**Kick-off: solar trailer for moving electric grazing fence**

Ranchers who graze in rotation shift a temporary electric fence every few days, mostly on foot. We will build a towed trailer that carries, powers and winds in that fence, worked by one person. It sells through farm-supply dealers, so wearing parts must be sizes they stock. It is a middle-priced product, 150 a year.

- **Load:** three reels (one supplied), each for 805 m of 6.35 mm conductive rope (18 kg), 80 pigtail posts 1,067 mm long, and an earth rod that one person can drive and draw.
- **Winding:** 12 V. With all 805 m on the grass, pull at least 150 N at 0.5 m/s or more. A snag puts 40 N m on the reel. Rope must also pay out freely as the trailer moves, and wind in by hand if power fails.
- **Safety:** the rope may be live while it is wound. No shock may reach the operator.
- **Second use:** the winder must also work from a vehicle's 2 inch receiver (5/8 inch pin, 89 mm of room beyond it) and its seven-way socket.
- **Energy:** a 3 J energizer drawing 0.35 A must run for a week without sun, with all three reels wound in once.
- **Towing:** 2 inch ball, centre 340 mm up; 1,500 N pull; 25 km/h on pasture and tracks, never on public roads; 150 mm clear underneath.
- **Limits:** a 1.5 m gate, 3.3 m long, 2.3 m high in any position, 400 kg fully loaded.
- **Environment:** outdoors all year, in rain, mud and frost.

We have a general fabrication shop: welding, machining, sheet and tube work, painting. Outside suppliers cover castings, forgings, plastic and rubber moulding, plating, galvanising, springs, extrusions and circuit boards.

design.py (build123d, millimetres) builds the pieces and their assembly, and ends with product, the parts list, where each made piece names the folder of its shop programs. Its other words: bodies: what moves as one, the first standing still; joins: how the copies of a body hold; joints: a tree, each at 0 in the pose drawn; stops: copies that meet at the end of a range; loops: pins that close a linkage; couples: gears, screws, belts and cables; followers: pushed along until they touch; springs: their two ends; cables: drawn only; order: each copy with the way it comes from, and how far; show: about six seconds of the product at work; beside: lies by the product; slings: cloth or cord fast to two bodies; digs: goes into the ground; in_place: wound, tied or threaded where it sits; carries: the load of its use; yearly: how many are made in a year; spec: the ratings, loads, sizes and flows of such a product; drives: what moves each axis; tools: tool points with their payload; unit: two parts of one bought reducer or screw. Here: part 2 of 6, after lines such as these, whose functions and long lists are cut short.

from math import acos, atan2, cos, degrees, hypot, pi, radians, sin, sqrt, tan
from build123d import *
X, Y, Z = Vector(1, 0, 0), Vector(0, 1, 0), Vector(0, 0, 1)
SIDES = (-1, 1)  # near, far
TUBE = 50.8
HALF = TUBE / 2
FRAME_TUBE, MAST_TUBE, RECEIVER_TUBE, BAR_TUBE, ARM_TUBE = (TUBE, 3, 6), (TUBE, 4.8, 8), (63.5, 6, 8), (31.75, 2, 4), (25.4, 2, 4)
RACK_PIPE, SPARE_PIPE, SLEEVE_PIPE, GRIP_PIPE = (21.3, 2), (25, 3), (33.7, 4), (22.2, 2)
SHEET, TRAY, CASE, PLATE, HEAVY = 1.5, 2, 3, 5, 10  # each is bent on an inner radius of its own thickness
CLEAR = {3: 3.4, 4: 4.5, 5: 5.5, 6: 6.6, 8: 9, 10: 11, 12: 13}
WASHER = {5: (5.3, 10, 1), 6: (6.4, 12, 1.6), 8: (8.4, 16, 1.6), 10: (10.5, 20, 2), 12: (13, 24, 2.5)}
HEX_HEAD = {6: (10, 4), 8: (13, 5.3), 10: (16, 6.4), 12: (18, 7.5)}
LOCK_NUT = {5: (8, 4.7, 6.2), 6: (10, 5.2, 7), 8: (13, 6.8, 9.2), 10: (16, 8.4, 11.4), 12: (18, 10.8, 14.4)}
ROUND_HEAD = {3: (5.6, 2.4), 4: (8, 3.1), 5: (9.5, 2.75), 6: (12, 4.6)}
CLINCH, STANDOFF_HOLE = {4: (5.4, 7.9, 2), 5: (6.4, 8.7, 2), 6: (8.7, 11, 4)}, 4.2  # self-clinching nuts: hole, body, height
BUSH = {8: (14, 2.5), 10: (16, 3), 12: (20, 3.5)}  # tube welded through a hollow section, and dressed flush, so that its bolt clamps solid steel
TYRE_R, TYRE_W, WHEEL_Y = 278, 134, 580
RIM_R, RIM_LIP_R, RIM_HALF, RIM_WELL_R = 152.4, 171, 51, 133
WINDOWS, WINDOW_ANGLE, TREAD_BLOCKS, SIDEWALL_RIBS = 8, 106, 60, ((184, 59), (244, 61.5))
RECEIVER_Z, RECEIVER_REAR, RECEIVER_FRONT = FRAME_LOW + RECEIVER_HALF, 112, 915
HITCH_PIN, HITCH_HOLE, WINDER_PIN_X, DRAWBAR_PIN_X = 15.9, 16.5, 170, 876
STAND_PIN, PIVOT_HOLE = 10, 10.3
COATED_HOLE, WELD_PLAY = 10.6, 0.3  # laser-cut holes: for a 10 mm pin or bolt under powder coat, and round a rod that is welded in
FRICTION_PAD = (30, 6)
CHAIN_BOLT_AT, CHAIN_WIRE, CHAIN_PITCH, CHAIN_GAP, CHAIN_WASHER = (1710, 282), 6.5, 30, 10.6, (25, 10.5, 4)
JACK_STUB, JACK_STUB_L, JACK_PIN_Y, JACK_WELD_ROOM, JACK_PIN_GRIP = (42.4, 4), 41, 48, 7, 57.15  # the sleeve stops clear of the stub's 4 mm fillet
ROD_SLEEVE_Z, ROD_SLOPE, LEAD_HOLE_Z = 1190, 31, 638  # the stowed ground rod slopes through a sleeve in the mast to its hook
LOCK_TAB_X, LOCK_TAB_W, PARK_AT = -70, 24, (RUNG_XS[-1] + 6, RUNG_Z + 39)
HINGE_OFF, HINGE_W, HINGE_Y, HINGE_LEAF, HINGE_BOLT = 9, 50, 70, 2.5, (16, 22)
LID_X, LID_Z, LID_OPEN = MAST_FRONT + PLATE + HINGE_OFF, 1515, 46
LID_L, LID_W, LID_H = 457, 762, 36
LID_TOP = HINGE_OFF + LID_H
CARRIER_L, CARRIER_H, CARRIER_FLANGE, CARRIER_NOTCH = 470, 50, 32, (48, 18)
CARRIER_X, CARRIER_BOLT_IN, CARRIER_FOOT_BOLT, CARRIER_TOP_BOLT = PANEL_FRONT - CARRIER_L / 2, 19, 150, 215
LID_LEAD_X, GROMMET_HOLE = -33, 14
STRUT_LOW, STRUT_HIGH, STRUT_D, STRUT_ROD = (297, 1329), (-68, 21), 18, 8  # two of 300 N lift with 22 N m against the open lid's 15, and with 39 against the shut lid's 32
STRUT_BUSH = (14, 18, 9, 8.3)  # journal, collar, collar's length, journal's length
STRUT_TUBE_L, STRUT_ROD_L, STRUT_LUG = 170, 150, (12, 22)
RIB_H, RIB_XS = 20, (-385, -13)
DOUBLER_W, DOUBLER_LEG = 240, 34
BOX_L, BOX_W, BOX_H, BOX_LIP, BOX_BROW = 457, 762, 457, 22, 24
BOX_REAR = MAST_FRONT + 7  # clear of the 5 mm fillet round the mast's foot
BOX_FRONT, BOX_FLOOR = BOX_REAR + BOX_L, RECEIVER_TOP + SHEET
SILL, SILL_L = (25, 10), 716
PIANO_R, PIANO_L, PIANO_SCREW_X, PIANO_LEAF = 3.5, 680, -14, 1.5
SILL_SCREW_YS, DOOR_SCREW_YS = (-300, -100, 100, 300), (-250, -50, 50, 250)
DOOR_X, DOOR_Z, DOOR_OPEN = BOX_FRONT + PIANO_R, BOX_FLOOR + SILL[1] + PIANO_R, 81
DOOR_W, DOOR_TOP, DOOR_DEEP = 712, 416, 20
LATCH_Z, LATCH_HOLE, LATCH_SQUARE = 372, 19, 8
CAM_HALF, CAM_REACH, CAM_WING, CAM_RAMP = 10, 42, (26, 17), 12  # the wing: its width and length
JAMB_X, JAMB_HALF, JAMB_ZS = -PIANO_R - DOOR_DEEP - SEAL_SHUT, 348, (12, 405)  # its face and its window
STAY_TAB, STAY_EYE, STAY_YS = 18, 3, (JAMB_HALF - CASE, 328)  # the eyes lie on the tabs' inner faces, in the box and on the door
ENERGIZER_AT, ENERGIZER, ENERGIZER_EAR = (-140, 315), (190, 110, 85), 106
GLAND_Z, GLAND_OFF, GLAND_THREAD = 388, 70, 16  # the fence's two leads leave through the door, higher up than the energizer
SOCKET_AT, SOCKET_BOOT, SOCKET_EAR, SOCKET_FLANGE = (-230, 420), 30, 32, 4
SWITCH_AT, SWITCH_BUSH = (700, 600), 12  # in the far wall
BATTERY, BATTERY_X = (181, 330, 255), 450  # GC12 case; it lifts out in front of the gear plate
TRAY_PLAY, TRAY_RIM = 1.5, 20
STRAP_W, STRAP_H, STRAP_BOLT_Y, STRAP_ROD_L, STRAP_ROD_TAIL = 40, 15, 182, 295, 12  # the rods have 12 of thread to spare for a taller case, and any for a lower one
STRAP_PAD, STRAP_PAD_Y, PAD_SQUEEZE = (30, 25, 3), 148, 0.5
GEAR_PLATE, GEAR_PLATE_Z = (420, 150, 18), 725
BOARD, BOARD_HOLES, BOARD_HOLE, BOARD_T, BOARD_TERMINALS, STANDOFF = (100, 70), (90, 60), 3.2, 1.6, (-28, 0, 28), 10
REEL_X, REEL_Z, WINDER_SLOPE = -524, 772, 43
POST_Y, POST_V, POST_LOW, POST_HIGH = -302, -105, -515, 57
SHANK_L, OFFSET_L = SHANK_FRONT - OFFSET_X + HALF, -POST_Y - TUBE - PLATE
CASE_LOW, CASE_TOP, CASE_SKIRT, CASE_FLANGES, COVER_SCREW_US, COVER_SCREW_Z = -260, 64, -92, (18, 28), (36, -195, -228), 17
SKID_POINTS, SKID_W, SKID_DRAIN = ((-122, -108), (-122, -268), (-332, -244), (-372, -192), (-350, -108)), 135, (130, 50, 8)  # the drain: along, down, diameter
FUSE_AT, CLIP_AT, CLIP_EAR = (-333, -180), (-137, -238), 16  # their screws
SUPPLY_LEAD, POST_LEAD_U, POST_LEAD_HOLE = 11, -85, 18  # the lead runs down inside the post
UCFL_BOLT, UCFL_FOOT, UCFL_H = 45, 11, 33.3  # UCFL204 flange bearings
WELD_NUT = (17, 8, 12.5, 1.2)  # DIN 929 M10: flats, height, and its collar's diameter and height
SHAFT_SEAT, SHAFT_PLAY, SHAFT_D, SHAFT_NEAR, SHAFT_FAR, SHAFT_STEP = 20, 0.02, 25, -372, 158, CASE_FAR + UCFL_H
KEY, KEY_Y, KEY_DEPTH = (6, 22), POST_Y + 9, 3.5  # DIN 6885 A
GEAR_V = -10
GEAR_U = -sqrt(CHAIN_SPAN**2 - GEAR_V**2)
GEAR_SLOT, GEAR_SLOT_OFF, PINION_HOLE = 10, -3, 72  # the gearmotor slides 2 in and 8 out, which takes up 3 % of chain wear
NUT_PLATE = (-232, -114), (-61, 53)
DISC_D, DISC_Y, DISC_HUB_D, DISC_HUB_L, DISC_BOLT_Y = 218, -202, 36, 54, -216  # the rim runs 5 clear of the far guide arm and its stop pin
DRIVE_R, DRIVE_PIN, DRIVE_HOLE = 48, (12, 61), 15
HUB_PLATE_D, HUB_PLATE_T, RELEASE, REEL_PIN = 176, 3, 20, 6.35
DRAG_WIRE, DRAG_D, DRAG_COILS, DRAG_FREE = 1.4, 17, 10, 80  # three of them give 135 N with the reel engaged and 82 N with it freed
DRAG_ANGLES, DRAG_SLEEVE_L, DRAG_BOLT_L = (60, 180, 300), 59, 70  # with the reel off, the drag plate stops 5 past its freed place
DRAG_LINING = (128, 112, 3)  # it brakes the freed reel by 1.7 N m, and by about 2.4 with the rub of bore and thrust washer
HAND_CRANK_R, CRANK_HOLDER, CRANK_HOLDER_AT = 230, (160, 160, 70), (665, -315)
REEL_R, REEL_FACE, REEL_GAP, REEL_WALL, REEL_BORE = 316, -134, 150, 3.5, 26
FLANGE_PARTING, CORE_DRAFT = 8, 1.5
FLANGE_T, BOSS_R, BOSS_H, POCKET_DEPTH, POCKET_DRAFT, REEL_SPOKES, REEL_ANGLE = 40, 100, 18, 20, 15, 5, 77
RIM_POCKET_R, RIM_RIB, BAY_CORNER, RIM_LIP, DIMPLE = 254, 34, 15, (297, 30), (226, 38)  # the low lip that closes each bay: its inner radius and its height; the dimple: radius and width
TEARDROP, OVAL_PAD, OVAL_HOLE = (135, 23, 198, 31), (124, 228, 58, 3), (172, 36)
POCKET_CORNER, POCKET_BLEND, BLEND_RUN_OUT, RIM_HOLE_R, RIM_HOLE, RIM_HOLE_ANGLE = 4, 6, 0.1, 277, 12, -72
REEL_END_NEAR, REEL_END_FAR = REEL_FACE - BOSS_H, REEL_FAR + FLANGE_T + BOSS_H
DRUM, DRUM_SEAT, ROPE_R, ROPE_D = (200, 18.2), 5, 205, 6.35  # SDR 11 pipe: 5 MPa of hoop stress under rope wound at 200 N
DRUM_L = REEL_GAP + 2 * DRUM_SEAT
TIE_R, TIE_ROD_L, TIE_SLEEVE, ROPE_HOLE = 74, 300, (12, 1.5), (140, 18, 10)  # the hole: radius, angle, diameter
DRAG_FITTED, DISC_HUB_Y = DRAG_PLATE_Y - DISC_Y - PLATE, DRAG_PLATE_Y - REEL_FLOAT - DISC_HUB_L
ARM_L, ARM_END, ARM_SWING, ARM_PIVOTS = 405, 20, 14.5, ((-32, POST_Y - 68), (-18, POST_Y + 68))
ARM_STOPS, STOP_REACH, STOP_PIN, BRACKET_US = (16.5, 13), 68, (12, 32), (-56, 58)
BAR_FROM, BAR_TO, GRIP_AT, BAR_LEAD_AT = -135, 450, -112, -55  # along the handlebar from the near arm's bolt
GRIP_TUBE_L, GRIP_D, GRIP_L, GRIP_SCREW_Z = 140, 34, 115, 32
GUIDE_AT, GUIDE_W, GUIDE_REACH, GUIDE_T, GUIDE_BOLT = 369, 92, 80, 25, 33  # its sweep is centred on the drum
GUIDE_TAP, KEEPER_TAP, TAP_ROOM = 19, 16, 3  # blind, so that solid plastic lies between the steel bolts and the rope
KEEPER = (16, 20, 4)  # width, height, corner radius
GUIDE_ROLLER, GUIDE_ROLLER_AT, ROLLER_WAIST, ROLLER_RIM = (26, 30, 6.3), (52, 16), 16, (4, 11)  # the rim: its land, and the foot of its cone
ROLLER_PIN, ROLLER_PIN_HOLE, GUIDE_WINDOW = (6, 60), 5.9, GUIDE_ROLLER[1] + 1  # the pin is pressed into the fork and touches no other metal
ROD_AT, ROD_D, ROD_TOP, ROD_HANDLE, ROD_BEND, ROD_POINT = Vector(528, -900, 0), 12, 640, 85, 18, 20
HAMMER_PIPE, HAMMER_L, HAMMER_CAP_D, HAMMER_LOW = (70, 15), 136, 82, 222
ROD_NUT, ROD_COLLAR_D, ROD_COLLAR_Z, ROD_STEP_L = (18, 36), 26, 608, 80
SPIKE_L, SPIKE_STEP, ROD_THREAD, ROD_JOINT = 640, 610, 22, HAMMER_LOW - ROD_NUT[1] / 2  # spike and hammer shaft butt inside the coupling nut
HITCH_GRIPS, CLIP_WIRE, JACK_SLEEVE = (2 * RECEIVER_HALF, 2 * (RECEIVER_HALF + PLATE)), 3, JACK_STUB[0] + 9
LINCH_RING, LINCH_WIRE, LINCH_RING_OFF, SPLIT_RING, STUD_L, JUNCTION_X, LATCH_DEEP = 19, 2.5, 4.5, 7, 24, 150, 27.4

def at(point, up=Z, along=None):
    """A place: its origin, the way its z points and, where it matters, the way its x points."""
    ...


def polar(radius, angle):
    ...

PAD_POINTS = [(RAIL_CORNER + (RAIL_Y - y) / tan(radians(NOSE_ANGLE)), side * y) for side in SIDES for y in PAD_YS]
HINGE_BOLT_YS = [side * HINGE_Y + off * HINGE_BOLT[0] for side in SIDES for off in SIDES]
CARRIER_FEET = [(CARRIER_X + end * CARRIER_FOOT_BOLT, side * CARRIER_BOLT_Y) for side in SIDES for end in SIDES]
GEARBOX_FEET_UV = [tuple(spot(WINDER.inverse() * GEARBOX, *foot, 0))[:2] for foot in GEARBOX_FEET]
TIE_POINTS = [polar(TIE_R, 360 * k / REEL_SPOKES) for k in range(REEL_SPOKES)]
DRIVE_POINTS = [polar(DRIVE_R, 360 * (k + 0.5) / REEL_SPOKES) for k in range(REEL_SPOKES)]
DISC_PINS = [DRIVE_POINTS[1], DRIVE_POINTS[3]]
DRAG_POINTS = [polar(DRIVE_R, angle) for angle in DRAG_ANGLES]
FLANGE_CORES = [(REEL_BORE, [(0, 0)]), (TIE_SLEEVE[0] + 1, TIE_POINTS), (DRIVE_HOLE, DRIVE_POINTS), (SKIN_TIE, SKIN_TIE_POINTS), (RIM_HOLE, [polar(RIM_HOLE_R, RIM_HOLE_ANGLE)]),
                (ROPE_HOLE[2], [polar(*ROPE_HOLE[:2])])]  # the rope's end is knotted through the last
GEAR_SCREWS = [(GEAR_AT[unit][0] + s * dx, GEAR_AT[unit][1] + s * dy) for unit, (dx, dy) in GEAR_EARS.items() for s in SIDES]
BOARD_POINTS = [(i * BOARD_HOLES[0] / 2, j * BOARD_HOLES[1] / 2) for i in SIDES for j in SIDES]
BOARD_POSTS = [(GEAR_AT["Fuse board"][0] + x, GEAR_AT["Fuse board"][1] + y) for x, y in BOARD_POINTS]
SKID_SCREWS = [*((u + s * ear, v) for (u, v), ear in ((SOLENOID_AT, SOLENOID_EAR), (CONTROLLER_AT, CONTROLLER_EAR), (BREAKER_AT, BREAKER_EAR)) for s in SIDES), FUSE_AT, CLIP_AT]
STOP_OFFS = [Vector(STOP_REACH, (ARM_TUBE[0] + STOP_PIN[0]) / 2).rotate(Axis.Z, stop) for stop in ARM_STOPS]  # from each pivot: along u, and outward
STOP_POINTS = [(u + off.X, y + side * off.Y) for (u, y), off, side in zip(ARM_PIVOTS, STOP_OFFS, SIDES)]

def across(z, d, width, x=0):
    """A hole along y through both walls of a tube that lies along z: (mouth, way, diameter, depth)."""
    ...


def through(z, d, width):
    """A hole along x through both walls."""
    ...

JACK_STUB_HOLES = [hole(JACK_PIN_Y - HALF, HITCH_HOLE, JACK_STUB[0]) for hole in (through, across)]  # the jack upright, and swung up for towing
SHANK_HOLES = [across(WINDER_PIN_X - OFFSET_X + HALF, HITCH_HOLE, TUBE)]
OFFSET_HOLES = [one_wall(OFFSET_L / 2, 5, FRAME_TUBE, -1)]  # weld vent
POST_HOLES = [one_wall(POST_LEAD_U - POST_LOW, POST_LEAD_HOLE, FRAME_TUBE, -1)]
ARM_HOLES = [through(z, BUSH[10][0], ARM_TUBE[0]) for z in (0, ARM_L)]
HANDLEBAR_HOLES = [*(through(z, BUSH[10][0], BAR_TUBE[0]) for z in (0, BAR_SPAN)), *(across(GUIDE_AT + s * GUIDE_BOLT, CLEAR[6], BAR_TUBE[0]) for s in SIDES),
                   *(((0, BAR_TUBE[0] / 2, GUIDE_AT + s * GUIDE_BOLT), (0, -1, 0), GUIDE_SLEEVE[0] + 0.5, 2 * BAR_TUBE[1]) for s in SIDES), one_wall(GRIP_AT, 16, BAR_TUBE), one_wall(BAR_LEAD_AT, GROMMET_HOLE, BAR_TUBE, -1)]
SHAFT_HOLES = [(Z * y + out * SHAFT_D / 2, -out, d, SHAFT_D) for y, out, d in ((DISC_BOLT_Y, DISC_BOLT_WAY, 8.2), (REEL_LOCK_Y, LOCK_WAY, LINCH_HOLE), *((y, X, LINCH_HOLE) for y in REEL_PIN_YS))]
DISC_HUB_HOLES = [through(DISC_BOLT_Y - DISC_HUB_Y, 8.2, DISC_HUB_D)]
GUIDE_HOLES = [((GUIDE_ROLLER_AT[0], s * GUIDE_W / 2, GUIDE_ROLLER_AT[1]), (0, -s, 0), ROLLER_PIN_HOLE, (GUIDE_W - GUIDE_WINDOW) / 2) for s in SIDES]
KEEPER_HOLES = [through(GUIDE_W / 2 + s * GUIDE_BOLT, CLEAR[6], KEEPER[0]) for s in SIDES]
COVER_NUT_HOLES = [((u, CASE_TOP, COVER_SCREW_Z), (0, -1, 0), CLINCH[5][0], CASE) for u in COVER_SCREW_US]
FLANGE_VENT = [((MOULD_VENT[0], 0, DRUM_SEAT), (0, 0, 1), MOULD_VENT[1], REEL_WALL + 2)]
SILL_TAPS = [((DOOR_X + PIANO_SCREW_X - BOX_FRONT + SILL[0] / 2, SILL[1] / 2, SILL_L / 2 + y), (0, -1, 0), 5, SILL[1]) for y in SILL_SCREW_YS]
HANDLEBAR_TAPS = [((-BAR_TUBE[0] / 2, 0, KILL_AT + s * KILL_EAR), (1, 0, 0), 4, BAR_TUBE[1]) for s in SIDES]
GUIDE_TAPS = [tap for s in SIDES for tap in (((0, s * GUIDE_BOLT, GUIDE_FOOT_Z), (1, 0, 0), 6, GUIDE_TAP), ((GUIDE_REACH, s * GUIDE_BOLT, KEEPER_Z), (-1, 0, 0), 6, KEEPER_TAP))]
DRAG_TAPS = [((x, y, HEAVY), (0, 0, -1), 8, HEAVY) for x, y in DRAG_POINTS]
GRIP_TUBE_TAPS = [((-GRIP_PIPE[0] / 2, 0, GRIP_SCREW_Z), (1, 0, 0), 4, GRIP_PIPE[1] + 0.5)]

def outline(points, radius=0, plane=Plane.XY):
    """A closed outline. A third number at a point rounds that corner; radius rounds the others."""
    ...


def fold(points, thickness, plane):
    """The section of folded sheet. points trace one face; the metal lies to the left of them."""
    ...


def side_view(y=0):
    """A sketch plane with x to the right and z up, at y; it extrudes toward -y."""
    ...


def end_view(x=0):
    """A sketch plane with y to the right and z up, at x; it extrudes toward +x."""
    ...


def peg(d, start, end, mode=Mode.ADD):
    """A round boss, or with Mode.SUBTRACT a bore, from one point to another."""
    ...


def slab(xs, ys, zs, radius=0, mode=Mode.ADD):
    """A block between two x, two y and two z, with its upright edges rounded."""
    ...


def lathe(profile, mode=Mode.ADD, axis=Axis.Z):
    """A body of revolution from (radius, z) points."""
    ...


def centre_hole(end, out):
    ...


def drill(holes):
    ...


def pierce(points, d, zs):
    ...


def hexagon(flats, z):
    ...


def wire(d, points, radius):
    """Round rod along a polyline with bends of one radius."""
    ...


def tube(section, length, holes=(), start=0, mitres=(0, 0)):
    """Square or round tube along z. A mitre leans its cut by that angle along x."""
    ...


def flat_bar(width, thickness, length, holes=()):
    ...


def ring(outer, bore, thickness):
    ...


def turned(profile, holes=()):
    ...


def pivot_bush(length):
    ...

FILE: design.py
def make_coupler_bush():
    return tube(BUSH[12], TUBE)


def make_jack_stub():
    return tube(JACK_STUB, JACK_STUB_L, JACK_STUB_HOLES)


def make_chain_plate():
    """Origin on the chain bolt. It is also the skid that the drawbar lands on."""
    top = RECEIVER_Z - HALF - CHAIN_BOLT_AT[1]
    with BuildPart() as plate:
        extrude(outline([(-58, top), (-58, 14, 8), (0, -19, 16), (56, 14, 8), (56, top)]), HEAVY)
        pierce([(0, 0)], CLEAR[10], (0, HEAVY))
    return plate.part


# ---------------------------------------------------------------- lid

def make_lid():
    """Origin on the hinge pin. Shut, its flanges close the ends of the tines."""
    front, rear, side, bend = -HINGE_OFF, -HINGE_OFF - LID_L, LID_W / 2, 2 * TRAY
    with BuildPart() as lid:
        extrude(fold([(front, HINGE_OFF), (front, LID_TOP), (rear, LID_TOP), (rear, HINGE_OFF)], TRAY, side_view()), side - bend, both=True)
        extrude(fold([(side, HINGE_OFF), (side, LID_TOP), (-side, LID_TOP), (-side, HINGE_OFF)], TRAY, end_view(rear + bend)), LID_L - 2 * bend, dir=X)
        with BuildSketch(Plane.XY.offset(LID_TOP)):
            with Locations((LOCK_TAB_X - LID_X, 0)):
                RectangleRounded(LOCK_TAB_W + 16, HEAVY + 6, 3)
        extrude(amount=-TRAY, mode=Mode.SUBTRACT)
        pierce(CARRIER_FEET, CLEAR[6], (LID_TOP - TRAY, LID_TOP))
        pierce([(LID_LEAD_X, 0)], GROMMET_HOLE, (LID_TOP - TRAY, LID_TOP))
        drill([((front, y, HINGE_BOLT[1]), -X, CLEAR[6], TRAY) for y in HINGE_BOLT_YS])
    return lid.part


def make_panel_carrier():
    """A channel along x, open toward +y; the ends of its foot are cut back."""
    half, foot = CARRIER_L / 2, CARRIER_L / 2 - CARRIER_NOTCH[0]
    with BuildPart() as carrier:
        extrude(fold([(CARRIER_FLANGE, CARRIER_H), (0, CARRIER_H), (0, 0), (CARRIER_FLANGE, 0)], TRAY, end_view()), half, both=True)
        for end in SIDES:
            notch = [(end * foot, -1), (end * (half + 1), -1), (end * (half + 1), CARRIER_NOTCH[1]), (end * foot, CARRIER_NOTCH[1], 5)]
            extrude(outline(notch, plane=side_view()), CARRIER_FLANGE, dir=Y, mode=Mode.SUBTRACT)
        pierce([(end * CARRIER_FOOT_BOLT, CARRIER_BOLT_IN) for end in SIDES], CLINCH[6][0], (0, TRAY))
        pierce([(end * CARRIER_TOP_BOLT, CARRIER_BOLT_IN) for end in SIDES], CLEAR[6], (CARRIER_H - TRAY, CARRIER_H))
    return carrier.part


def make_strut_bracket():
    """Origin on the gas struts' upper bolts."""
    top, (tip, base) = LID_TOP - TRAY - STRUT_HIGH[1], STRUT_LUG
    with BuildPart() as bracket:
        extrude(fold([(HALF, -tip), (HALF, top), (-HALF, top), (-HALF, -tip)], CASE, end_view()), base, both=True)
        flank = [(base, top), (base, top - 3 * CASE), (tip, -tip, 8)]
        extrude(outline([*flank, *((-p[0], *p[1:]) for p in flank[::-1])], plane=side_view()), HALF, both=True, mode=Mode.INTERSECT)
        drill([across(0, 8.5, TUBE)])
    return bracket.part


def make_lid_rib():
    """A channel between lid and panel that carries the struts' push to the lock tab."""
    with BuildPart() as rib:
        extrude(fold([(-HALF, RIB_H), (-HALF, 0), (HALF, 0), (HALF, RIB_H)], CASE, end_view(RIB_XS[0])), RIB_XS[1] - RIB_XS[0], dir=X)
        pierce([(LID_LEAD_X, 0)], GROMMET_HOLE, (0, CASE))
    return rib.part


def make_hinge_doubler():
    """An angle inside the lid's front fold: the hinges bolt through it, and it backs the flange where that rests on the head plate.."""
    front, top = -HINGE_OFF - TRAY, LID_TOP - TRAY
    with BuildPart() as doubler:
        extrude(fold([(front, HINGE_OFF), (front, top), (front - DOUBLER_LEG, top)], CASE, side_view()), DOUBLER_W / 2, both=True)
        with BuildSketch(Plane.XY.offset(top)):
            with Locations((LID_LEAD_X - DOUBLER_LEG / 2, 0)):
                SlotCenterToCenter(DOUBLER_LEG, GROMMET_HOLE + 4)
        extrude(amount=-CASE, mode=Mode.SUBTRACT)
        drill([((front, y, HINGE_BOLT[1]), -X, CLEAR[6], CASE) for y in HINGE_BOLT_YS])
    return doubler.part


STRUT_BUSH_PROFILE = [(4.1, 0), (STRUT_BUSH[1] / 2, 0), (STRUT_BUSH[1] / 2, STRUT_BUSH[2]), (STRUT_BUSH[0] / 2 - 0.05, STRUT_BUSH[2]),
                      (STRUT_BUSH[0] / 2 - 0.05, sum(STRUT_BUSH[2:]) - 0.5), (STRUT_BUSH[0] / 2 - 0.55, sum(STRUT_BUSH[2:])), (4.1, sum(STRUT_BUSH[2:]))]


def make_strut_bush():
    return turned(STRUT_BUSH_PROFILE)



def make_box_shell():
    """Back and sides; origin under the middle of the back."""
    side, lip = BOX_W / 2, BOX_W / 2 - BOX_LIP
    with BuildPart() as shell:
        extrude(fold([(BOX_L, lip), (BOX_L, side), (0, side), (0, -side), (BOX_L, -side), (BOX_L, -lip)], SHEET, Plane.XY), BOX_H - 2 * SHEET, dir=Z)
        drill([((0, 0, LEAD_HOLE_Z - BOX_FLOOR), X, GROMMET_HOLE, SHEET), ((SWITCH_AT[0] - BOX_REAR, side, SWITCH_AT[1] - BOX_FLOOR), -Y, SWITCH_BUSH + 0.4, SHEET)])
        drill([((0, SOCKET_AT[0] + s * SOCKET_EAR, SOCKET_AT[1] - BOX_FLOOR), X, CLEAR[5] if s else SOCKET_BOOT + 1, SHEET) for s in (-1, 0, 1)])
        drill([((0, s * (GEAR_PLATE[0] / 2 + 20 + 14 * k), BOX_H - 40), X, 8, SHEET) for s in SIDES for k in range(3)])  # battery vents
    return shell.part


def make_box_floor():
    with BuildPart() as floor:
        slab((0, BOX_L), (-BOX_W / 2, BOX_W / 2), (0, SHEET), 2 * SHEET)
        pierce([(x - BOX_REAR, y) for x, y in PAD_POINTS], CLEAR[8], (0, SHEET))
        pierce([(BATTERY_X - BOX_REAR, side * STRAP_BOLT_Y) for side in SIDES], CLEAR[6], (0, SHEET))
        pierce([(x, side * (BOX_W / 2 - 16)) for x in (16, BOX_L - 45) for side in SIDES], 6, (0, SHEET))  # the battery's room is vented and drained
        pierce([(BOX_L - 14, side * (BOX_W / 2 - BOX_LIP / 2)) for side in SIDES], 6, (0, SHEET))  # they drain the gutter between the shell's lips and the jamb
    return floor.part


def make_box_top():
    """Origin on its upper face; the brow folds down between the shell's lips."""
    side, flat = BOX_W / 2, BOX_L - 2 * SHEET
    with BuildPart() as top:
        extrude(outline([(0, -side, 2 * SHEET), (flat, -side), (flat, side), (0, side, 2 * SHEET)]), SHEET, dir=-Z)
        extrude(fold([(BOX_L, -BOX_BROW), (BOX_L, 0), (BOX_L / 2, 0)], SHEET, side_view()), side - BOX_LIP - 0.5, both=True)
    return top.part


def make_door_sill():
    return flat_bar(*SILL, SILL_L, SILL_TAPS)


def make_door_jamb():
    """A frame welded in all round the box, behind its opening: the door shuts on its seal, and the latch's cam turns in behind it. Origin level with the hinge pin.."""
    side, floor = BOX_W / 2 - SHEET, BOX_FLOOR - DOOR_Z
    with BuildPart() as jamb:
        slab((-side, side), (floor, floor + BOX_H - 2 * SHEET), (0, TRAY))
        slab((-JAMB_HALF, JAMB_HALF), JAMB_ZS, (0, TRAY), 8, Mode.SUBTRACT)
    return jamb.part


def make_stay_tab():
    """Origin on the stay's screw."""
    with BuildPart() as tab:
        extrude(outline([(STAY_TAB, -16), (STAY_TAB, 16), (-11, 10, 8), (-11, -10, 8)]), CASE)
        pierce([(0, 0)], CLEAR[5], (0, CASE))
    return tab.part


def make_door():
    """Origin on the hinge pin. The welds that close the pan's four corners are left off."""
    face, back, side, bend = -PIANO_R, -PIANO_R - DOOR_DEEP, DOOR_W / 2, 2 * SHEET
    with BuildPart() as door:
        extrude(fold([(back, PIANO_R), (face, PIANO_R), (face, DOOR_TOP), (back, DOOR_TOP)], SHEET, side_view()), side - bend, both=True)
        extrude(fold([(back, -side), (face, -side), (face, side), (back, side)], SHEET, Plane.XY.offset(PIANO_R + bend)), DOOR_TOP - PIANO_R - 2 * bend, dir=Z)
        pierce([(PIANO_SCREW_X, y) for y in DOOR_SCREW_YS], CLEAR[5], (PIANO_R, PIANO_R + SHEET))
        drill([((face, 0, LATCH_Z), -X, LATCH_HOLE + 0.2, SHEET), *(((face, ENERGIZER_AT[0] + s * GLAND_OFF, GLAND_Z), -X, GLAND_THREAD + 0.4, SHEET) for s in SIDES)])
        drill([((face, ENERGIZER_AT[0] + s * ENERGIZER_EAR, ENERGIZER_AT[1]), -X, CLEAR[5], SHEET) for s in SIDES])
    return door.part


def make_latch_cam():
    """The wing on its leading edge rides up behind the jamb and draws the door into its seal.."""
    knee, (run, rise), square = -CAM_HALF - CASE, polar(CAM_WING[1], CAM_RAMP), LATCH_SQUARE / 2 + 0.1
    with BuildPart() as cam:
        extrude(outline([(-CAM_HALF, -CAM_HALF), (CAM_REACH, -CAM_HALF, 0), (CAM_REACH, CAM_HALF, 4), (-CAM_HALF, CAM_HALF)], 8), CASE)
        extrude(fold([(knee - run, rise), (knee, 0), (0, 0)], CASE, end_view(CAM_REACH)), CAM_WING[0], dir=-X)
        slab((-square, square), (-square, square), (0, CASE), mode=Mode.SUBTRACT)
    return cam.part


def make_battery_tray():
    """Its four rims locate the case.."""
    wide, long = (size / 2 + TRAY_PLAY + SHEET for size in BATTERY[:2])
    bend = 2 * SHEET
    with BuildPart() as tray:
        extrude(fold([(-wide, TRAY_RIM), (-wide, 0), (wide, 0), (wide, TRAY_RIM)], SHEET, side_view()), long - bend, both=True)
        extrude(fold([(-long, TRAY_RIM), (-long, 0), (long, 0), (long, TRAY_RIM)], SHEET, end_view()), wide - bend, both=True)
    return tray.part


def make_battery_strap():
    """A channel over the battery."""
    half = STRAP_W / 2
    with BuildPart() as strap:
        extrude(fold([(-half, STRAP_H), (-half, 0), (half, 0), (half, STRAP_H)], TRAY, side_view()), STRAP_BOLT_Y + 14, both=True)
        pierce([(0, side * STRAP_BOLT_Y) for side in SIDES], CLEAR[6], (0, TRAY))
    return strap.part


def make_gear_plate():
    """Carries the regulator, the fuse board and the isolator clear of the back wall.."""
    long, high, deep = GEAR_PLATE[0] / 2, GEAR_PLATE[1] / 2, GEAR_PLATE[2]
    with BuildPart() as plate:
        extrude(fold([(high, -deep), (high, 0), (-high, 0), (-high, -deep)], TRAY, end_view()), long, both=True)
        pierce(GEAR_SCREWS, CLINCH[4][0], (-TRAY, 0))
        pierce(BOARD_POSTS, STANDOFF_HOLE, (-TRAY, 0))
    return plate.part


def make_fuse_board():
    with BuildPart() as board:
        with BuildSketch():
            Rectangle(*BOARD)
            with Locations(*BOARD_POINTS):
                Circle(BOARD_HOLE / 2, mode=Mode.SUBTRACT)
        extrude(amount=BOARD_T)
    return board.part


# ---------------------------------------------------------------- winder weldment

def make_winder_shank():
    """Fits a 2 inch hitch receiver."""
    return tube(FRAME_TUBE, SHANK_L, SHANK_HOLES)


def make_offset_tube():
    return tube(FRAME_TUBE, OFFSET_L, OFFSET_HOLES)


def make_post_gusset():
    """Origin on the offset tube's axis; x and z of the trailer."""
    with BuildPart() as gusset:
        extrude(outline([(33, -33), (33, 33), (-34, 92), (-80, 44), (-33, -33)], 5), PLATE)
    return gusset.part


def make_winder_post():
    return tube(FRAME_TUBE, POST_HIGH - POST_LOW, POST_HOLES)


def case_plate(face, flange):
    """A side of the chain case in u and v, its near face on z = face; the top flange folds toward the reel."""
    with BuildPart() as plate:
        extrude(fold([(CASE_SKIRT, face), (CASE_TOP, face), (CASE_TOP, face + flange)], CASE, end_view(CASE_LOW)), POST_HIGH - CASE_LOW, dir=X)
        pierce([(0, 0)], 40, (-CASE, CASE))
        pierce([(0, side * UCFL_BOLT) for side in SIDES], WELD_NUT[2] + 0.2, (-CASE, CASE))
    return plate.part


def make_near_plate():
    with BuildPart() as plate:
        add(case_plate(-CASE, CASE_FLANGES[0]))
        with BuildSketch():  # the gearmotor goes in with its sprocket fitted, and slides in slots to tension the chain
            with Locations((GEAR_U + GEAR_SLOT_OFF, GEAR_V)):
                SlotCenterToCenter(GEAR_SLOT, PINION_HOLE)
            with Locations(*((u + GEAR_SLOT_OFF, v) for u, v in GEARBOX_FEET_UV)):
                SlotCenterToCenter(GEAR_SLOT, CLEAR[6])
        extrude(amount=-CASE, mode=Mode.SUBTRACT)
    return plate.part


def make_nut_plate():
    """Holds the gearmotor's three nuts inside the case and slides with it, so that the chain is tensioned from outside.."""
    with BuildPart() as plate:
        slab(*NUT_PLATE, (0, CASE), 12)
        pierce([(GEAR_U, GEAR_V)], PINION_HOLE, (0, CASE))
        pierce(GEARBOX_FEET_UV, CLINCH[6][0], (0, CASE))
    return plate.part


def make_far_plate():
    with BuildPart() as plate:
        add(case_plate(0, CASE_FLANGES[1]))
        drill(COVER_NUT_HOLES)
    return plate.part


def make_case_cover():
    """Closes the top and both ends of the chain case; z = 0 is the case's middle."""
    low, high, skirt = CASE_LOW - SHEET, POST_HIGH + SHEET, POST_V + HALF + 1
    with BuildPart() as cover:
        extrude(fold([(low, skirt), (low, CASE_TOP), (high, CASE_TOP), (high, skirt)], SHEET, Plane.XY.offset(-HALF)), TUBE + CASE_FLANGES[1], dir=Z)
        drill([((u, v, z + HALF), Y, CLEAR[5], SHEET) for (u, v, z), *_ in COVER_NUT_HOLES])
    return cover.part


def make_skid():
    """Shields the motor and carries the solenoid; u and v, with its inner face on z = 0."""
    corners = [Vector(p) for p in SKID_POINTS]
    with BuildPart() as skid:
        extrude(outline(SKID_POINTS), CASE, dir=Z)
        for start, end in zip(corners[1:3], corners[2:4]):
            edge = Plane(start, x_dir=Z.cross(end - start), z_dir=end - start)
            extrude(fold([(0, CASE), (2 * CASE + 0.5, CASE), (2 * CASE + 0.5, CASE - SKID_W)][::-1], CASE, edge), (end - start).length, dir=edge.z_dir)
            if start == corners[1]:
                drill([(edge.from_local_coords((CASE, -SKID_DRAIN[1], SKID_DRAIN[0])), edge.x_dir, SKID_DRAIN[2], 2 * CASE)])
        fillet([e for e in skid.edges().group_by(Axis.Z)[0] if e.length < 2 * CASE], 12)
        pierce(SKID_SCREWS, CLEAR[5], (0, CASE))
    return skid.part


def make_pivot_bracket():
    """In u, y and -v, under the post."""
    edge = [(BRACKET_US[0], 88), (10, 120), (BRACKET_US[1], 120)]
    with BuildPart() as bracket:
        extrude(outline([*edge, *((u, -y) for u, y in edge[::-1])], 12), HEAVY)
        pierce([(u, y - POST_Y) for u, y in ARM_PIVOTS], COATED_HOLE, (0, HEAVY))
        pierce([(u, y - POST_Y) for u, y in STOP_POINTS], STOP_PIN[0] + WELD_PLAY, (0, HEAVY))
    return bracket.part


def make_stop_pin():
    with BuildPart() as pin:
        with BuildSketch():
            Circle(STOP_PIN[0] / 2)
        extrude(amount=STOP_PIN[1])
    return pin.part


# ---------------------------------------------------------------- reel and its shaft

SEAT_R = (SHAFT_SEAT - SHAFT_PLAY) / 2
SHAFT_PROFILE = [(0, SHAFT_NEAR), (SEAT_R - 1, SHAFT_NEAR), (SEAT_R, SHAFT_NEAR + 1), (SEAT_R, SHAFT_STEP), (SHAFT_D / 2, SHAFT_STEP),
                 (SHAFT_D / 2, SHAFT_FAR - 1), (SHAFT_D / 2 - 1, SHAFT_FAR), (0, SHAFT_FAR)]


def key_outline(y):
    with BuildSketch(side_view(y)) as sketch:
        with Locations((0, KEY_Y)):
            SlotOverall(KEY[1], KEY[0], rotation=90)
    return sketch.sketch


def make_reel_shaft():
    with BuildPart() as shaft:
        lathe(SHAFT_PROFILE)
        centre_hole(SHAFT_NEAR, -1)
        extrude(key_outline(SHAFT_SEAT / 2), KEY_DEPTH, mode=Mode.SUBTRACT)
        drill(SHAFT_HOLES)
    return shaft.part


DISC_HUB_PROFILE = [(SHAFT_D / 2 + 0.1, 0), (DISC_HUB_D / 2, 0), (DISC_HUB_D / 2, DISC_HUB_L - 1), (DISC_HUB_D / 2 - 1, DISC_HUB_L), (SHAFT_D / 2 + 0.1, DISC_HUB_L)]


def make_disc_hub():
    return turned(DISC_HUB_PROFILE, DISC_HUB_HOLES)


def make_drag_spring():
    """Presses the drag plate on the reel, and the reel against its thrust washer and pin.."""
    return ring(DRAG_D, DRAG_D - 2 * DRAG_WIRE, DRAG_FITTED)


def make_drag_plate():
    """Slides on the shaft, keyed and kept on by its three sleeves."""
    with BuildPart() as plate:
        add(ring(DRAG_LINING[0], SHAFT_D + 0.6, HEAVY))
        pierce(DISC_PINS, DRIVE_PIN[0] + 2, (0, HEAVY))
        drill(DRAG_TAPS)
    return plate.part

def make_drag_sleeve():
    """Bolted to the drag plate, it guides a spring and slides through the drive disc as far as its washer.."""
    return tube(TIE_SLEEVE, DRAG_SLEEVE_L)


def make_drive_disc():
    with BuildPart() as disc:
        with BuildSketch():
            Circle(DISC_D / 2)
            Circle(DISC_HUB_D / 2 + 0.1, mode=Mode.SUBTRACT)
            with Locations(*DISC_PINS):
                Circle(DRIVE_PIN[0] / 2 + 0.1, mode=Mode.SUBTRACT)
            with Locations(*DRAG_POINTS):
                Circle(TIE_SLEEVE[0] / 2 + 0.5, mode=Mode.SUBTRACT)
        extrude(amount=PLATE)
    return disc.part


DRIVE_PIN_PROFILE = [(0, 0), (DRIVE_PIN[0] / 2, 0), (DRIVE_PIN[0] / 2, DRIVE_PIN[1] - 2), (DRIVE_PIN[0] / 2 - 2, DRIVE_PIN[1]), (0, DRIVE_PIN[1])]


def make_drive_pin():
    return turned(DRIVE_PIN_PROFILE)


def make_crank_arm():
    """Winds by hand: its two pins go into the far hub of the freed reel.."""
    (x, y), _ = DISC_PINS
    with BuildPart() as arm:
        extrude(outline([(x - 18, y + 22), (x - 18, -y - 22), (x + 30, -y - 22), (HAND_CRANK_R + 18, -14), (HAND_CRANK_R + 18, 14), (x + 30, y + 22)], 12), PLATE)
        pierce([(0, 0)], REEL_BORE, (0, PLATE))
        pierce(DISC_PINS, DRIVE_PIN[0] + 0.2, (0, PLATE))
        pierce([(HAND_CRANK_R, 0)], CLEAR[8], (0, PLATE))
    return arm.part


def make_crank_holder():
    """The hand crank's pins drop into it.."""
    long, wide, high = CRANK_HOLDER
    with BuildPart() as holder:
        extrude(fold([(long / 2, 0), (long / 2, high), (-long / 2, high), (-long / 2, 0)], TRAY, side_view(-20)), wide, dir=Y)
        pierce([(y, 0) for _, y in DISC_PINS], DRIVE_PIN[0] + 0.6, (high - TRAY, high))
    return holder.part


def bay_outline(grow, reach):
    """One of the bays between a flange's radial ribs, out to a radius; grown all round."""
    half = 90 / REEL_SPOKES
    apex, (run, rise) = (RIM_RIB / 2 - grow) / sin(radians(half)), polar(REEL_R + 50, half)
    with BuildSketch() as bay:
        add(outline([(apex, 0), (apex + run, -rise), (apex + run, rise)]))
        Circle(reach + grow, mode=Mode.INTERSECT)
        Circle(RIM_POCKET_R - grow, mode=Mode.SUBTRACT)
        fillet([corner for corner in bay.vertices() if abs(corner.Y) > 1], BAY_CORNER + grow)
    return bay.sketch


def teardrop_outline(grow):
    inner, narrow, outer, wide = TEARDROP
    flare = degrees(acos((narrow - wide) / (outer - inner)))
    with BuildSketch() as drop:
        with BuildLine():
            nose = CenterArc((outer, 0), wide + grow, -flare, 2 * flare)
            tail = CenterArc((inner, 0), narrow + grow, flare, 360 - 2 * flare)
            Line(nose @ 1, tail @ 0)
            Line(tail @ 1, nose @ 0)
        make_face()
    return drop.sketch


def disc_outline(d):
    def grown(grow):
        with BuildSketch() as disc:
            Circle(d / 2 + grow)
        return disc.sketch
    return grown


def pocket(shape, floor, inset, mouth=FLANGE_T, blended=True):
    """A drafted pocket from its mouth's height down to its floor's, grown by the inset. shape gives its outline in the flange's face, grown all round."""
    lean, top = radians(POCKET_DRAFT), mouth + BLEND_RUN_OUT - inset
    grow = inset / cos(lean) + (top - FLANGE_T) * tan(lean)
    with BuildPart() as cavity:
        extrude(Pos(0, 0, top) * shape(grow), top - floor + inset, taper=POCKET_DRAFT)
        mirror(about=Plane.XY.offset(top), mode=Mode.REPLACE)
        fillet(cavity.edges().group_by(Axis.Z)[0], max(POCKET_CORNER + inset, 0.5))
        if blended:
            lips = cavity.edges().group_by(Axis.Z)[-1]
            extrude(Pos(0, 0, top) * shape(grow + POCKET_BLEND - inset), 1, dir=Z)
            fillet([edge for edge in cavity.edges() if any(lip.distance_to(edge @ 0.5) < 0.01 for lip in lips)], POCKET_BLEND - inset)
    return cavity.part


def flange_pockets(inset):
    """A flange's pockets, grown by the inset, each with its places. Powder would bridge a thin rib, so the teardrops have none at the boss"""
    floor, tenth, blended = FLANGE_T - POCKET_DEPTH, 180 / REEL_SPOKES, inset >= 0  # the back of the mould's shell needs no blends
    notch = pocket(lambda grow: bay_outline(grow, REEL_R + 30), RIM_LIP[1], inset, blended=blended)
    well = pocket(lambda grow: bay_outline(grow - BLEND_RUN_OUT, RIM_LIP[0]), floor, inset, FLANGE_T - 2, False)
    return [(notch, (0, 2 * REEL_SPOKES)), (well, (0, 2 * REEL_SPOKES)), (pocket(teardrop_outline, floor, inset, blended=blended), (0, REEL_SPOKES, tenth)),
            (pocket(disc_outline(DIMPLE[1]), floor, inset, blended=blended), (DIMPLE[0], 2 * REEL_SPOKES, tenth / 2)),
            (pocket(disc_outline(OVAL_HOLE[1]), floor, inset, FLANGE_T + OVAL_PAD[3], blended), (OVAL_HOLE[0], REEL_SPOKES))]


def core_pin(d):
    """A hole through a flange, drafted both ways from the mould's parting."""
    slope, top = tan(radians(CORE_DRAFT)), FLANGE_T + BOSS_H
    return turned([(0, 0), (d / 2 + FLANGE_PARTING * slope, 0), (d / 2, FLANGE_PARTING), (d / 2 + (top - FLANGE_PARTING) * slope, top), (0, top)])


def flange_body(inset):
    """The outside of a reel flange or, inset by its wall, the hollow in it."""
    top, seat, boss, rim = FLANGE_T - inset, DRUM[0] / 2 + 0.5 + inset, BOSS_R - inset, REEL_R - inset
    pockets = flange_pockets(inset)
    cores = [(core_pin(d + 2 * inset), points) for d, points in FLANGE_CORES]
    with BuildPart() as body:
        lathe([(0, DRUM_SEAT + inset), (seat, DRUM_SEAT + inset, inset), (seat + 0.5, inset), (rim, inset, 7 - inset), (rim, top, 7 - inset), (boss + 3, top, 2 + inset),
               (boss, top + BOSS_H, 7 - inset), (0, top + BOSS_H)])
        with BuildSketch(Plane.XY.offset(top)):
            with PolarLocations((OVAL_PAD[0] + OVAL_PAD[1]) / 2, REEL_SPOKES):
                SlotOverall(OVAL_PAD[1] - OVAL_PAD[0] - inset, OVAL_PAD[2] - inset)
        extrude(amount=OVAL_PAD[3], taper=40)
        for cavity, pattern in pockets:
            with PolarLocations(*pattern):
                add(cavity, mode=Mode.SUBTRACT)
        for core, points in cores:
            with Locations(*points):
                add(core, mode=Mode.SUBTRACT)
    return body.part


def make_reel_flange():
    with BuildPart() as flange:
        add(flange_body(0))
        add(flange_body(REEL_WALL), mode=Mode.SUBTRACT)
        drill(FLANGE_VENT)
    return flange.part


def make_reel_drum():
    """Welded all round into both flanges, so that no seam leads from the live rope to the steel inside it."""
    return tube(DRUM, DRUM_L)


def make_hub_plate():
    """Takes the drive pins, the tie rods and the rub of the drag lining.."""
    with BuildPart() as plate:
        add(ring(HUB_PLATE_D, REEL_BORE + 1, HUB_PLATE_T))
        pierce(DRIVE_POINTS, DRIVE_PIN[0] + 1.5, (0, HUB_PLATE_T))
        pierce(TIE_POINTS, CLEAR[8], (0, HUB_PLATE_T))
    return plate.part


def make_tie_sleeve():
    """Takes the tie rod's clamp, which the hollow flanges would not bear.."""
    return tube(TIE_SLEEVE, REEL_END_FAR - REEL_END_NEAR)


# ---------------------------------------------------------------- level-wind guide

def make_guide_arm():
    return tube(ARM_TUBE, ARM_L + 2 * ARM_END, ARM_HOLES, -ARM_END)


def make_arm_bush():
    return pivot_bush(ARM_TUBE[0])


def make_wear_plate():
    """Origin on an arm's pivot, y outward. It bears the arm over its whole swing, and the stop pin keeps it from turning.."""
    with BuildPart() as plate:
        extrude(outline([(-16, -16), (74, -32), (74, 50), (48, 50), (-16, 16)], 8), FRICTION_PAD[1])
        pierce([(0, 0)], PIVOT_HOLE, (0, FRICTION_PAD[1]))
        pierce([tuple((STOP_OFFS[0] + STOP_OFFS[1]) / 2)[:2]], STOP_PIN[0] + 6, (0, FRICTION_PAD[1]))
    return plate.part


def make_handlebar():
    return tube(BAR_TUBE, BAR_TO - BAR_FROM, HANDLEBAR_HOLES + HANDLEBAR_TAPS, BAR_FROM)


def make_bar_bush():
    return pivot_bush(BAR_TUBE[0])


def make_grip_tube():
    return tube(GRIP_PIPE, GRIP_TUBE_L, GRIP_TUBE_TAPS, mitres=(-WINDER_SLOPE, 0))


def make_rope_guide():
    """An insulating fork on the handlebar's rear face; the rope comes up from the grass and runs over its roller.
    The live rope keeps 25 of air and more than 50 of surface from the handlebar."""
    side, gap, root = GUIDE_W / 2, GUIDE_WINDOW / 2, GUIDE_ROLLER_AT[0] - GUIDE_ROLLER[0] / 2 - 2
    with BuildPart() as guide:
        extrude(outline([(0, -side), (GUIDE_REACH, -side), (GUIDE_REACH, -gap, 0), (root, -gap, 2), (root, gap, 2), (GUIDE_REACH, gap, 0), (GUIDE_REACH, side), (0, side)], 2), GUIDE_T)
        drill(GUIDE_HOLES + GUIDE_TAPS)
        drill([(mouth, inward, d - 1, depth + TAP_ROOM) for mouth, inward, d, depth in GUIDE_TAPS])
    return guide.part


def make_guide_keeper():
    """Bridges the fork, so that the rope runs in a closed eye."""
    with BuildPart() as keeper:
        with BuildSketch():
            RectangleRounded(*KEEPER)
        extrude(amount=GUIDE_W)
        drill(KEEPER_HOLES)
    return keeper.part


ROLLER_END = [(GUIDE_ROLLER[2] / 2, 0), (GUIDE_ROLLER[0] / 2 - 1, 0), (GUIDE_ROLLER[0] / 2, 1), (GUIDE_ROLLER[0] / 2, ROLLER_RIM[0]), (ROLLER_WAIST / 2, ROLLER_RIM[1])]


def make_guide_roller():
    """Its rims keep the rope on the waist."""
    return turned([*ROLLER_END, *((r, GUIDE_ROLLER[1] - z) for r, z in ROLLER_END[::-1])])


# ---------------------------------------------------------------- ground rod

def make_ground_spike():
    """It lies along x from its chisel point to its M12 end."""
    with BuildPart() as spike:
        with BuildSketch(Plane.YZ):
            Circle(ROD_D / 2)
        extrude(amount=SPIKE_L)
        for side in SIDES:
            bevel = [(0, 0), (ROD_D / tan(radians(ROD_POINT)), side * ROD_D), (0, side * ROD_D)]
            extrude(outline(bevel, plane=side_view()), ROD_D, both=True, mode=Mode.SUBTRACT)
    return spike.part


def make_hammer_shaft():
    """It lies along x from its M12 end; the earth clip goes on the bent handle."""
    return wire(ROD_D, [(0, 0, 0), (ROD_TOP - ROD_JOINT, 0, 0), (ROD_TOP - ROD_JOINT, ROD_HANDLE, 0)], ROD_BEND)


def make_rod_collar():
    return ring(ROD_COLLAR_D, ROD_D + 0.3, HEAVY)


def make_rod_step():
    with BuildPart() as step:
        with BuildSketch():
            Circle(ROD_D / 2)
        extrude(amount=ROD_STEP_L)
    return step.part


def make_hammer_body():
    return tube(HAMMER_PIPE, HAMMER_L)


def make_hammer_cap():
    return ring(HAMMER_CAP_D, ROD_D + 0.8, HEAVY)


# ---------------------------------------------------------------- standard parts

def hex_bolt(d, length):
    with BuildPart() as bolt:
        extrude(hexagon(HEX_HEAD[d][0], 0), HEX_HEAD[d][1])
        peg(d, (0, 0, 0), (0, 0, -length))
    return bolt.part


def round_screw(d, length):
    head, high = ROUND_HEAD[d]
    return turned([(0, -length), (d / 2, -length), (d / 2, 0), (head / 2, 0), (head / 2, high / 4), (head / 4, high), (0, high)])


def stud(d, length):
    with BuildPart() as rod:
        peg(d, (0, 0, 0), (0, 0, -length))
    return rod.part


def dowel(d, length):
    with BuildPart() as pin:
        peg(d, (0, 0, 0), (0, 0, length))
        chamfer(pin.edges().filter_by(GeomType.CIRCLE), d / 10)
    return pin.part


def nut(d, flats, high, collar=0):
    with BuildPart() as piece:
        extrude(hexagon(flats, 0), high)
        if collar:
            peg(0.9 * flats, (0, 0, high), (0, 0, collar))
        peg(d, (0, 0, 0), (0, 0, max(high, collar)), Mode.SUBTRACT)
    return piece.part


def lock_nut(d):
    return nut(d, *LOCK_NUT[d])


def washer(d):
    return ring(WASHER[d][1], WASHER[d][0], WASHER[d][2])


def clinch_nut(d):
    hole, body, high = CLINCH[d]
    return turned([(d / 2, -0.9), (hole / 2, -0.9), (hole / 2, 0), (body / 2, 0), (body / 2, high), (d / 2, high)])


def make_weld_nut():
    flats, high, collar, deep = WELD_NUT
    with BuildPart() as piece:
        extrude(hexagon(flats, 0), high)
        peg(collar, (0, 0, 0), (0, 0, -deep))
        peg(10, (0, 0, -deep), (0, 0, high), Mode.SUBTRACT)
    return piece.part


def tube_plug(section, hole=0):
    """Its ribs, which bend over in the tube and grip it, are left off."""
    width, wall, radius = section
    with BuildPart() as plug:
        slab((-width / 2, width / 2), (-width / 2, width / 2), (0, 3), radius)
        slab((wall - width / 2, width / 2 - wall), (wall - width / 2, width / 2 - wall), (-10, 0), radius - wall)
        slab((wall + 2 - width / 2, width / 2 - wall - 2), (wall + 2 - width / 2, width / 2 - wall - 2), (-10, 0), 1, Mode.SUBTRACT)
        if hole:
            peg(hole, (0, 0, 0), (0, 0, 3), Mode.SUBTRACT)
    return plug.part


def make_strap_pad():
    with BuildPart() as pad:
        with BuildSketch():
            Rectangle(*STRAP_PAD[:2])
        extrude(amount=-STRAP_PAD[2])
    return pad.part


def make_spare_plug():
    r, shank = SPARE_PIPE[0] / 2, SPARE_PIPE[0] / 2 - SPARE_PIPE[1] + 0.35
    return turned([(0, -6), (shank - 1, -6), (shank, -5), (shank, 0), (r, 0), (r, 3, 2), (0, 3)])


def grommet(panel, hole=GROMMET_HOLE):
    r, bore = hole / 2, hole / 2 - 3
    return turned([(bore, -panel - 2), (r - 0.5, -panel - 2), (r + 1.2, -panel - 0.5), (r + 1.2, -panel), (r, -panel), (r, 0), (r + 1.5, 0), (r + 1.5, 2), (bore, 2)])


def make_winder_socket():
    """North American seven-way socket; z = 0 is the box's wall. Its sprung flap is drawn shut, in one piece with it."""
    boot = SOCKET_BOOT / 2
    with BuildPart() as socket:
        lathe([(0, -24), (boot - 5, -24), (boot, -14), (boot, 0), (22, 0), (22, 32), (24, 32), (24, 36, 2), (0, 36)])
        slab((-SOCKET_EAR - 8, SOCKET_EAR + 8), (-24, 24), (0, SOCKET_FLANGE), 8)
        peg(8, (-14, -25, 32), (14, -25, 32))
        lathe([(13.5, 6), (18.5, 6), (18.5, 32), (13.5, 32)], Mode.SUBTRACT)
        pierce([(s * SOCKET_EAR, 0) for s in SIDES], CLEAR[5], (0, SOCKET_FLANGE))
    return socket.part


def make_lead_gland():
    """z = 0 is the door's outer face."""
    with BuildPart() as gland:
        lathe([(0, -8), (GLAND_THREAD / 2, -8), (GLAND_THREAD / 2, 6), (9.5, 6), (9.5, 22, 5), (0, 22)])
        extrude(hexagon(19, 0), 4)
        extrude(hexagon(19.2, 6), 9)
        peg(5, (0, 0, -8), (0, 0, 22), Mode.SUBTRACT)
    return gland.part


def make_cable_clip():
    """Origin under its screw; the lead runs along y."""
    r = SUPPLY_LEAD / 2
    with BuildPart() as clip:
        slab((-6, CLIP_EAR), (-6, 6), (0, 2), 2)
        peg(SUPPLY_LEAD + 4, (CLIP_EAR, -6, r + 2.1), (CLIP_EAR, 6, r + 2.1))
        drill([across(r + 2.1, SUPPLY_LEAD, 12, CLIP_EAR)])
        pierce([(0, 0)], CLEAR[5], (0, 2))
    return clip.part


def make_cable_tie():
    """Round a guide arm and the button's lead, which lies on its -x face."""
    half, corner, lead = ARM_TUBE[0] / 2, ARM_TUBE[2], 5
    with BuildPart() as tie:
        with BuildSketch():
            for grow, mode in ((1.2, Mode.ADD), (0, Mode.SUBTRACT)):
                side = half + grow
                add(outline([(side, -side), (side, side), (-side, side), (-side - lead - 1, 0), (-side, -side)], corner + grow), mode=mode)
        extrude(amount=4.8)
        slab((-3, 3), (half + 1, half + 5), (0, 4.8))
    return tie.part


def hitch_pin(grip):
    hole = -grip - CLIP_WIRE / 2 - 0.1
    return turned([(0, hole - 12), (HITCH_PIN / 2 - 2, hole - 12), (HITCH_PIN / 2, hole - 8), (HITCH_PIN / 2, 0), (12, 0), (12, 6, 2), (0, 6)], [through(hole, CLIP_WIRE + 0.3, HITCH_PIN)])


def make_jack_pin():
    r, tip = HITCH_PIN / 2, -JACK_PIN_GRIP - 12
    return turned([(0, tip), (r - 2, tip), (r, tip + 4), (r, 0), (10, 0), (10, 3), (6, 6), (6, 12), (12, 14), (12, 19, 2), (0, 19)])


def make_hairpin_clip():
    """Its straight leg lies along z, through the pin; the wavy leg springs over it."""
    return wire(CLIP_WIRE, [(x, 0, z) for x, z in ((0, -22), (0, 40), (17, 40), (17, 26), (3.6, 12), (10.8, 0), (3.6, -12), (11, -21))], 5)


def linch_ring(thick):
    """The sprung ring of a linch pin; it snaps down round the shaft, on the +y side."""
    with BuildPart() as hoop:
        with Locations(at((0, LINCH_RING_OFF, -SHAFT_D / 2), Y, Z)):
            Torus(LINCH_RING, thick / 2)
    return hoop.part


def make_linch_pin():
    with BuildPart() as pin:
        lathe([(0, -38), (2, -38), (3, -36), (3, 0), (3.4, 0), (3.4, 11), (0, 11)])
        slab((-3, 3), (0, 7.5), (3, 10.5))
        add(linch_ring(LINCH_WIRE + 0.05), mode=Mode.SUBTRACT)
    return pin.part


def detent_pin(d, length):
    """A bent pin."""
    return wire(d, [(0, 0, -length), (0, 0, 1.8 * d), (4.2 * d, 0, 4 * d)], 1.4 * d)


def make_parallel_key():
    with BuildPart() as key:
        extrude(key_outline(SHAFT_SEAT / 2 - KEY_DEPTH + KEY[0]), KEY[0])
    return key.part


# ---------------------------------------------------------------- wheels and hubs

def make_tyre():
    half, bead = TYRE_W / 2, RIM_HALF
    with BuildPart() as tyre:
        with BuildSketch(Plane.XZ):
            for inset, mode in ((0, Mode.ADD), (9, Mode.SUBTRACT)):
                flank = [(RIM_R - inset, bead - inset), (RIM_LIP_R + 1, bead - inset), (RIM_LIP_R + 6, bead + 7 - inset, 20), (216, half + 2 - inset, 100), (TYRE_R - 5 - inset, half - 11 - inset, 20 - inset),
                         (TYRE_R - inset, 18, 150)]
                add(outline([*flank, *((p[0], -p[1], *p[2:]) for p in flank[::-1])]), mode=mode)
            with Locations(*((r, side * z) for r, z in SIDEWALL_RIBS for side in SIDES)):
                Circle(2)
        revolve()
        for z in (-30, -10, 10, 30):
            lathe([(TYRE_R - 6.5, z - 1.5), (TYRE_R + 2, z - 2.5), (TYRE_R + 2, z + 2.5), (TYRE_R - 6.5, z + 1.5)], Mode.SUBTRACT)
        with Locations((0, 0, -50), (0, 0, 50)):
            with PolarLocations(TYRE_R + 1, TREAD_BLOCKS):
                Box(17, 4, 36, mode=Mode.SUBTRACT)
        with Locations((0, 0, -56), (0, 0, 56)):
            with PolarLocations(TYRE_R - 6, TREAD_BLOCKS, 180 / TREAD_BLOCKS):
                Box(14, 2, 16, mode=Mode.SUBTRACT)
    return tyre.part
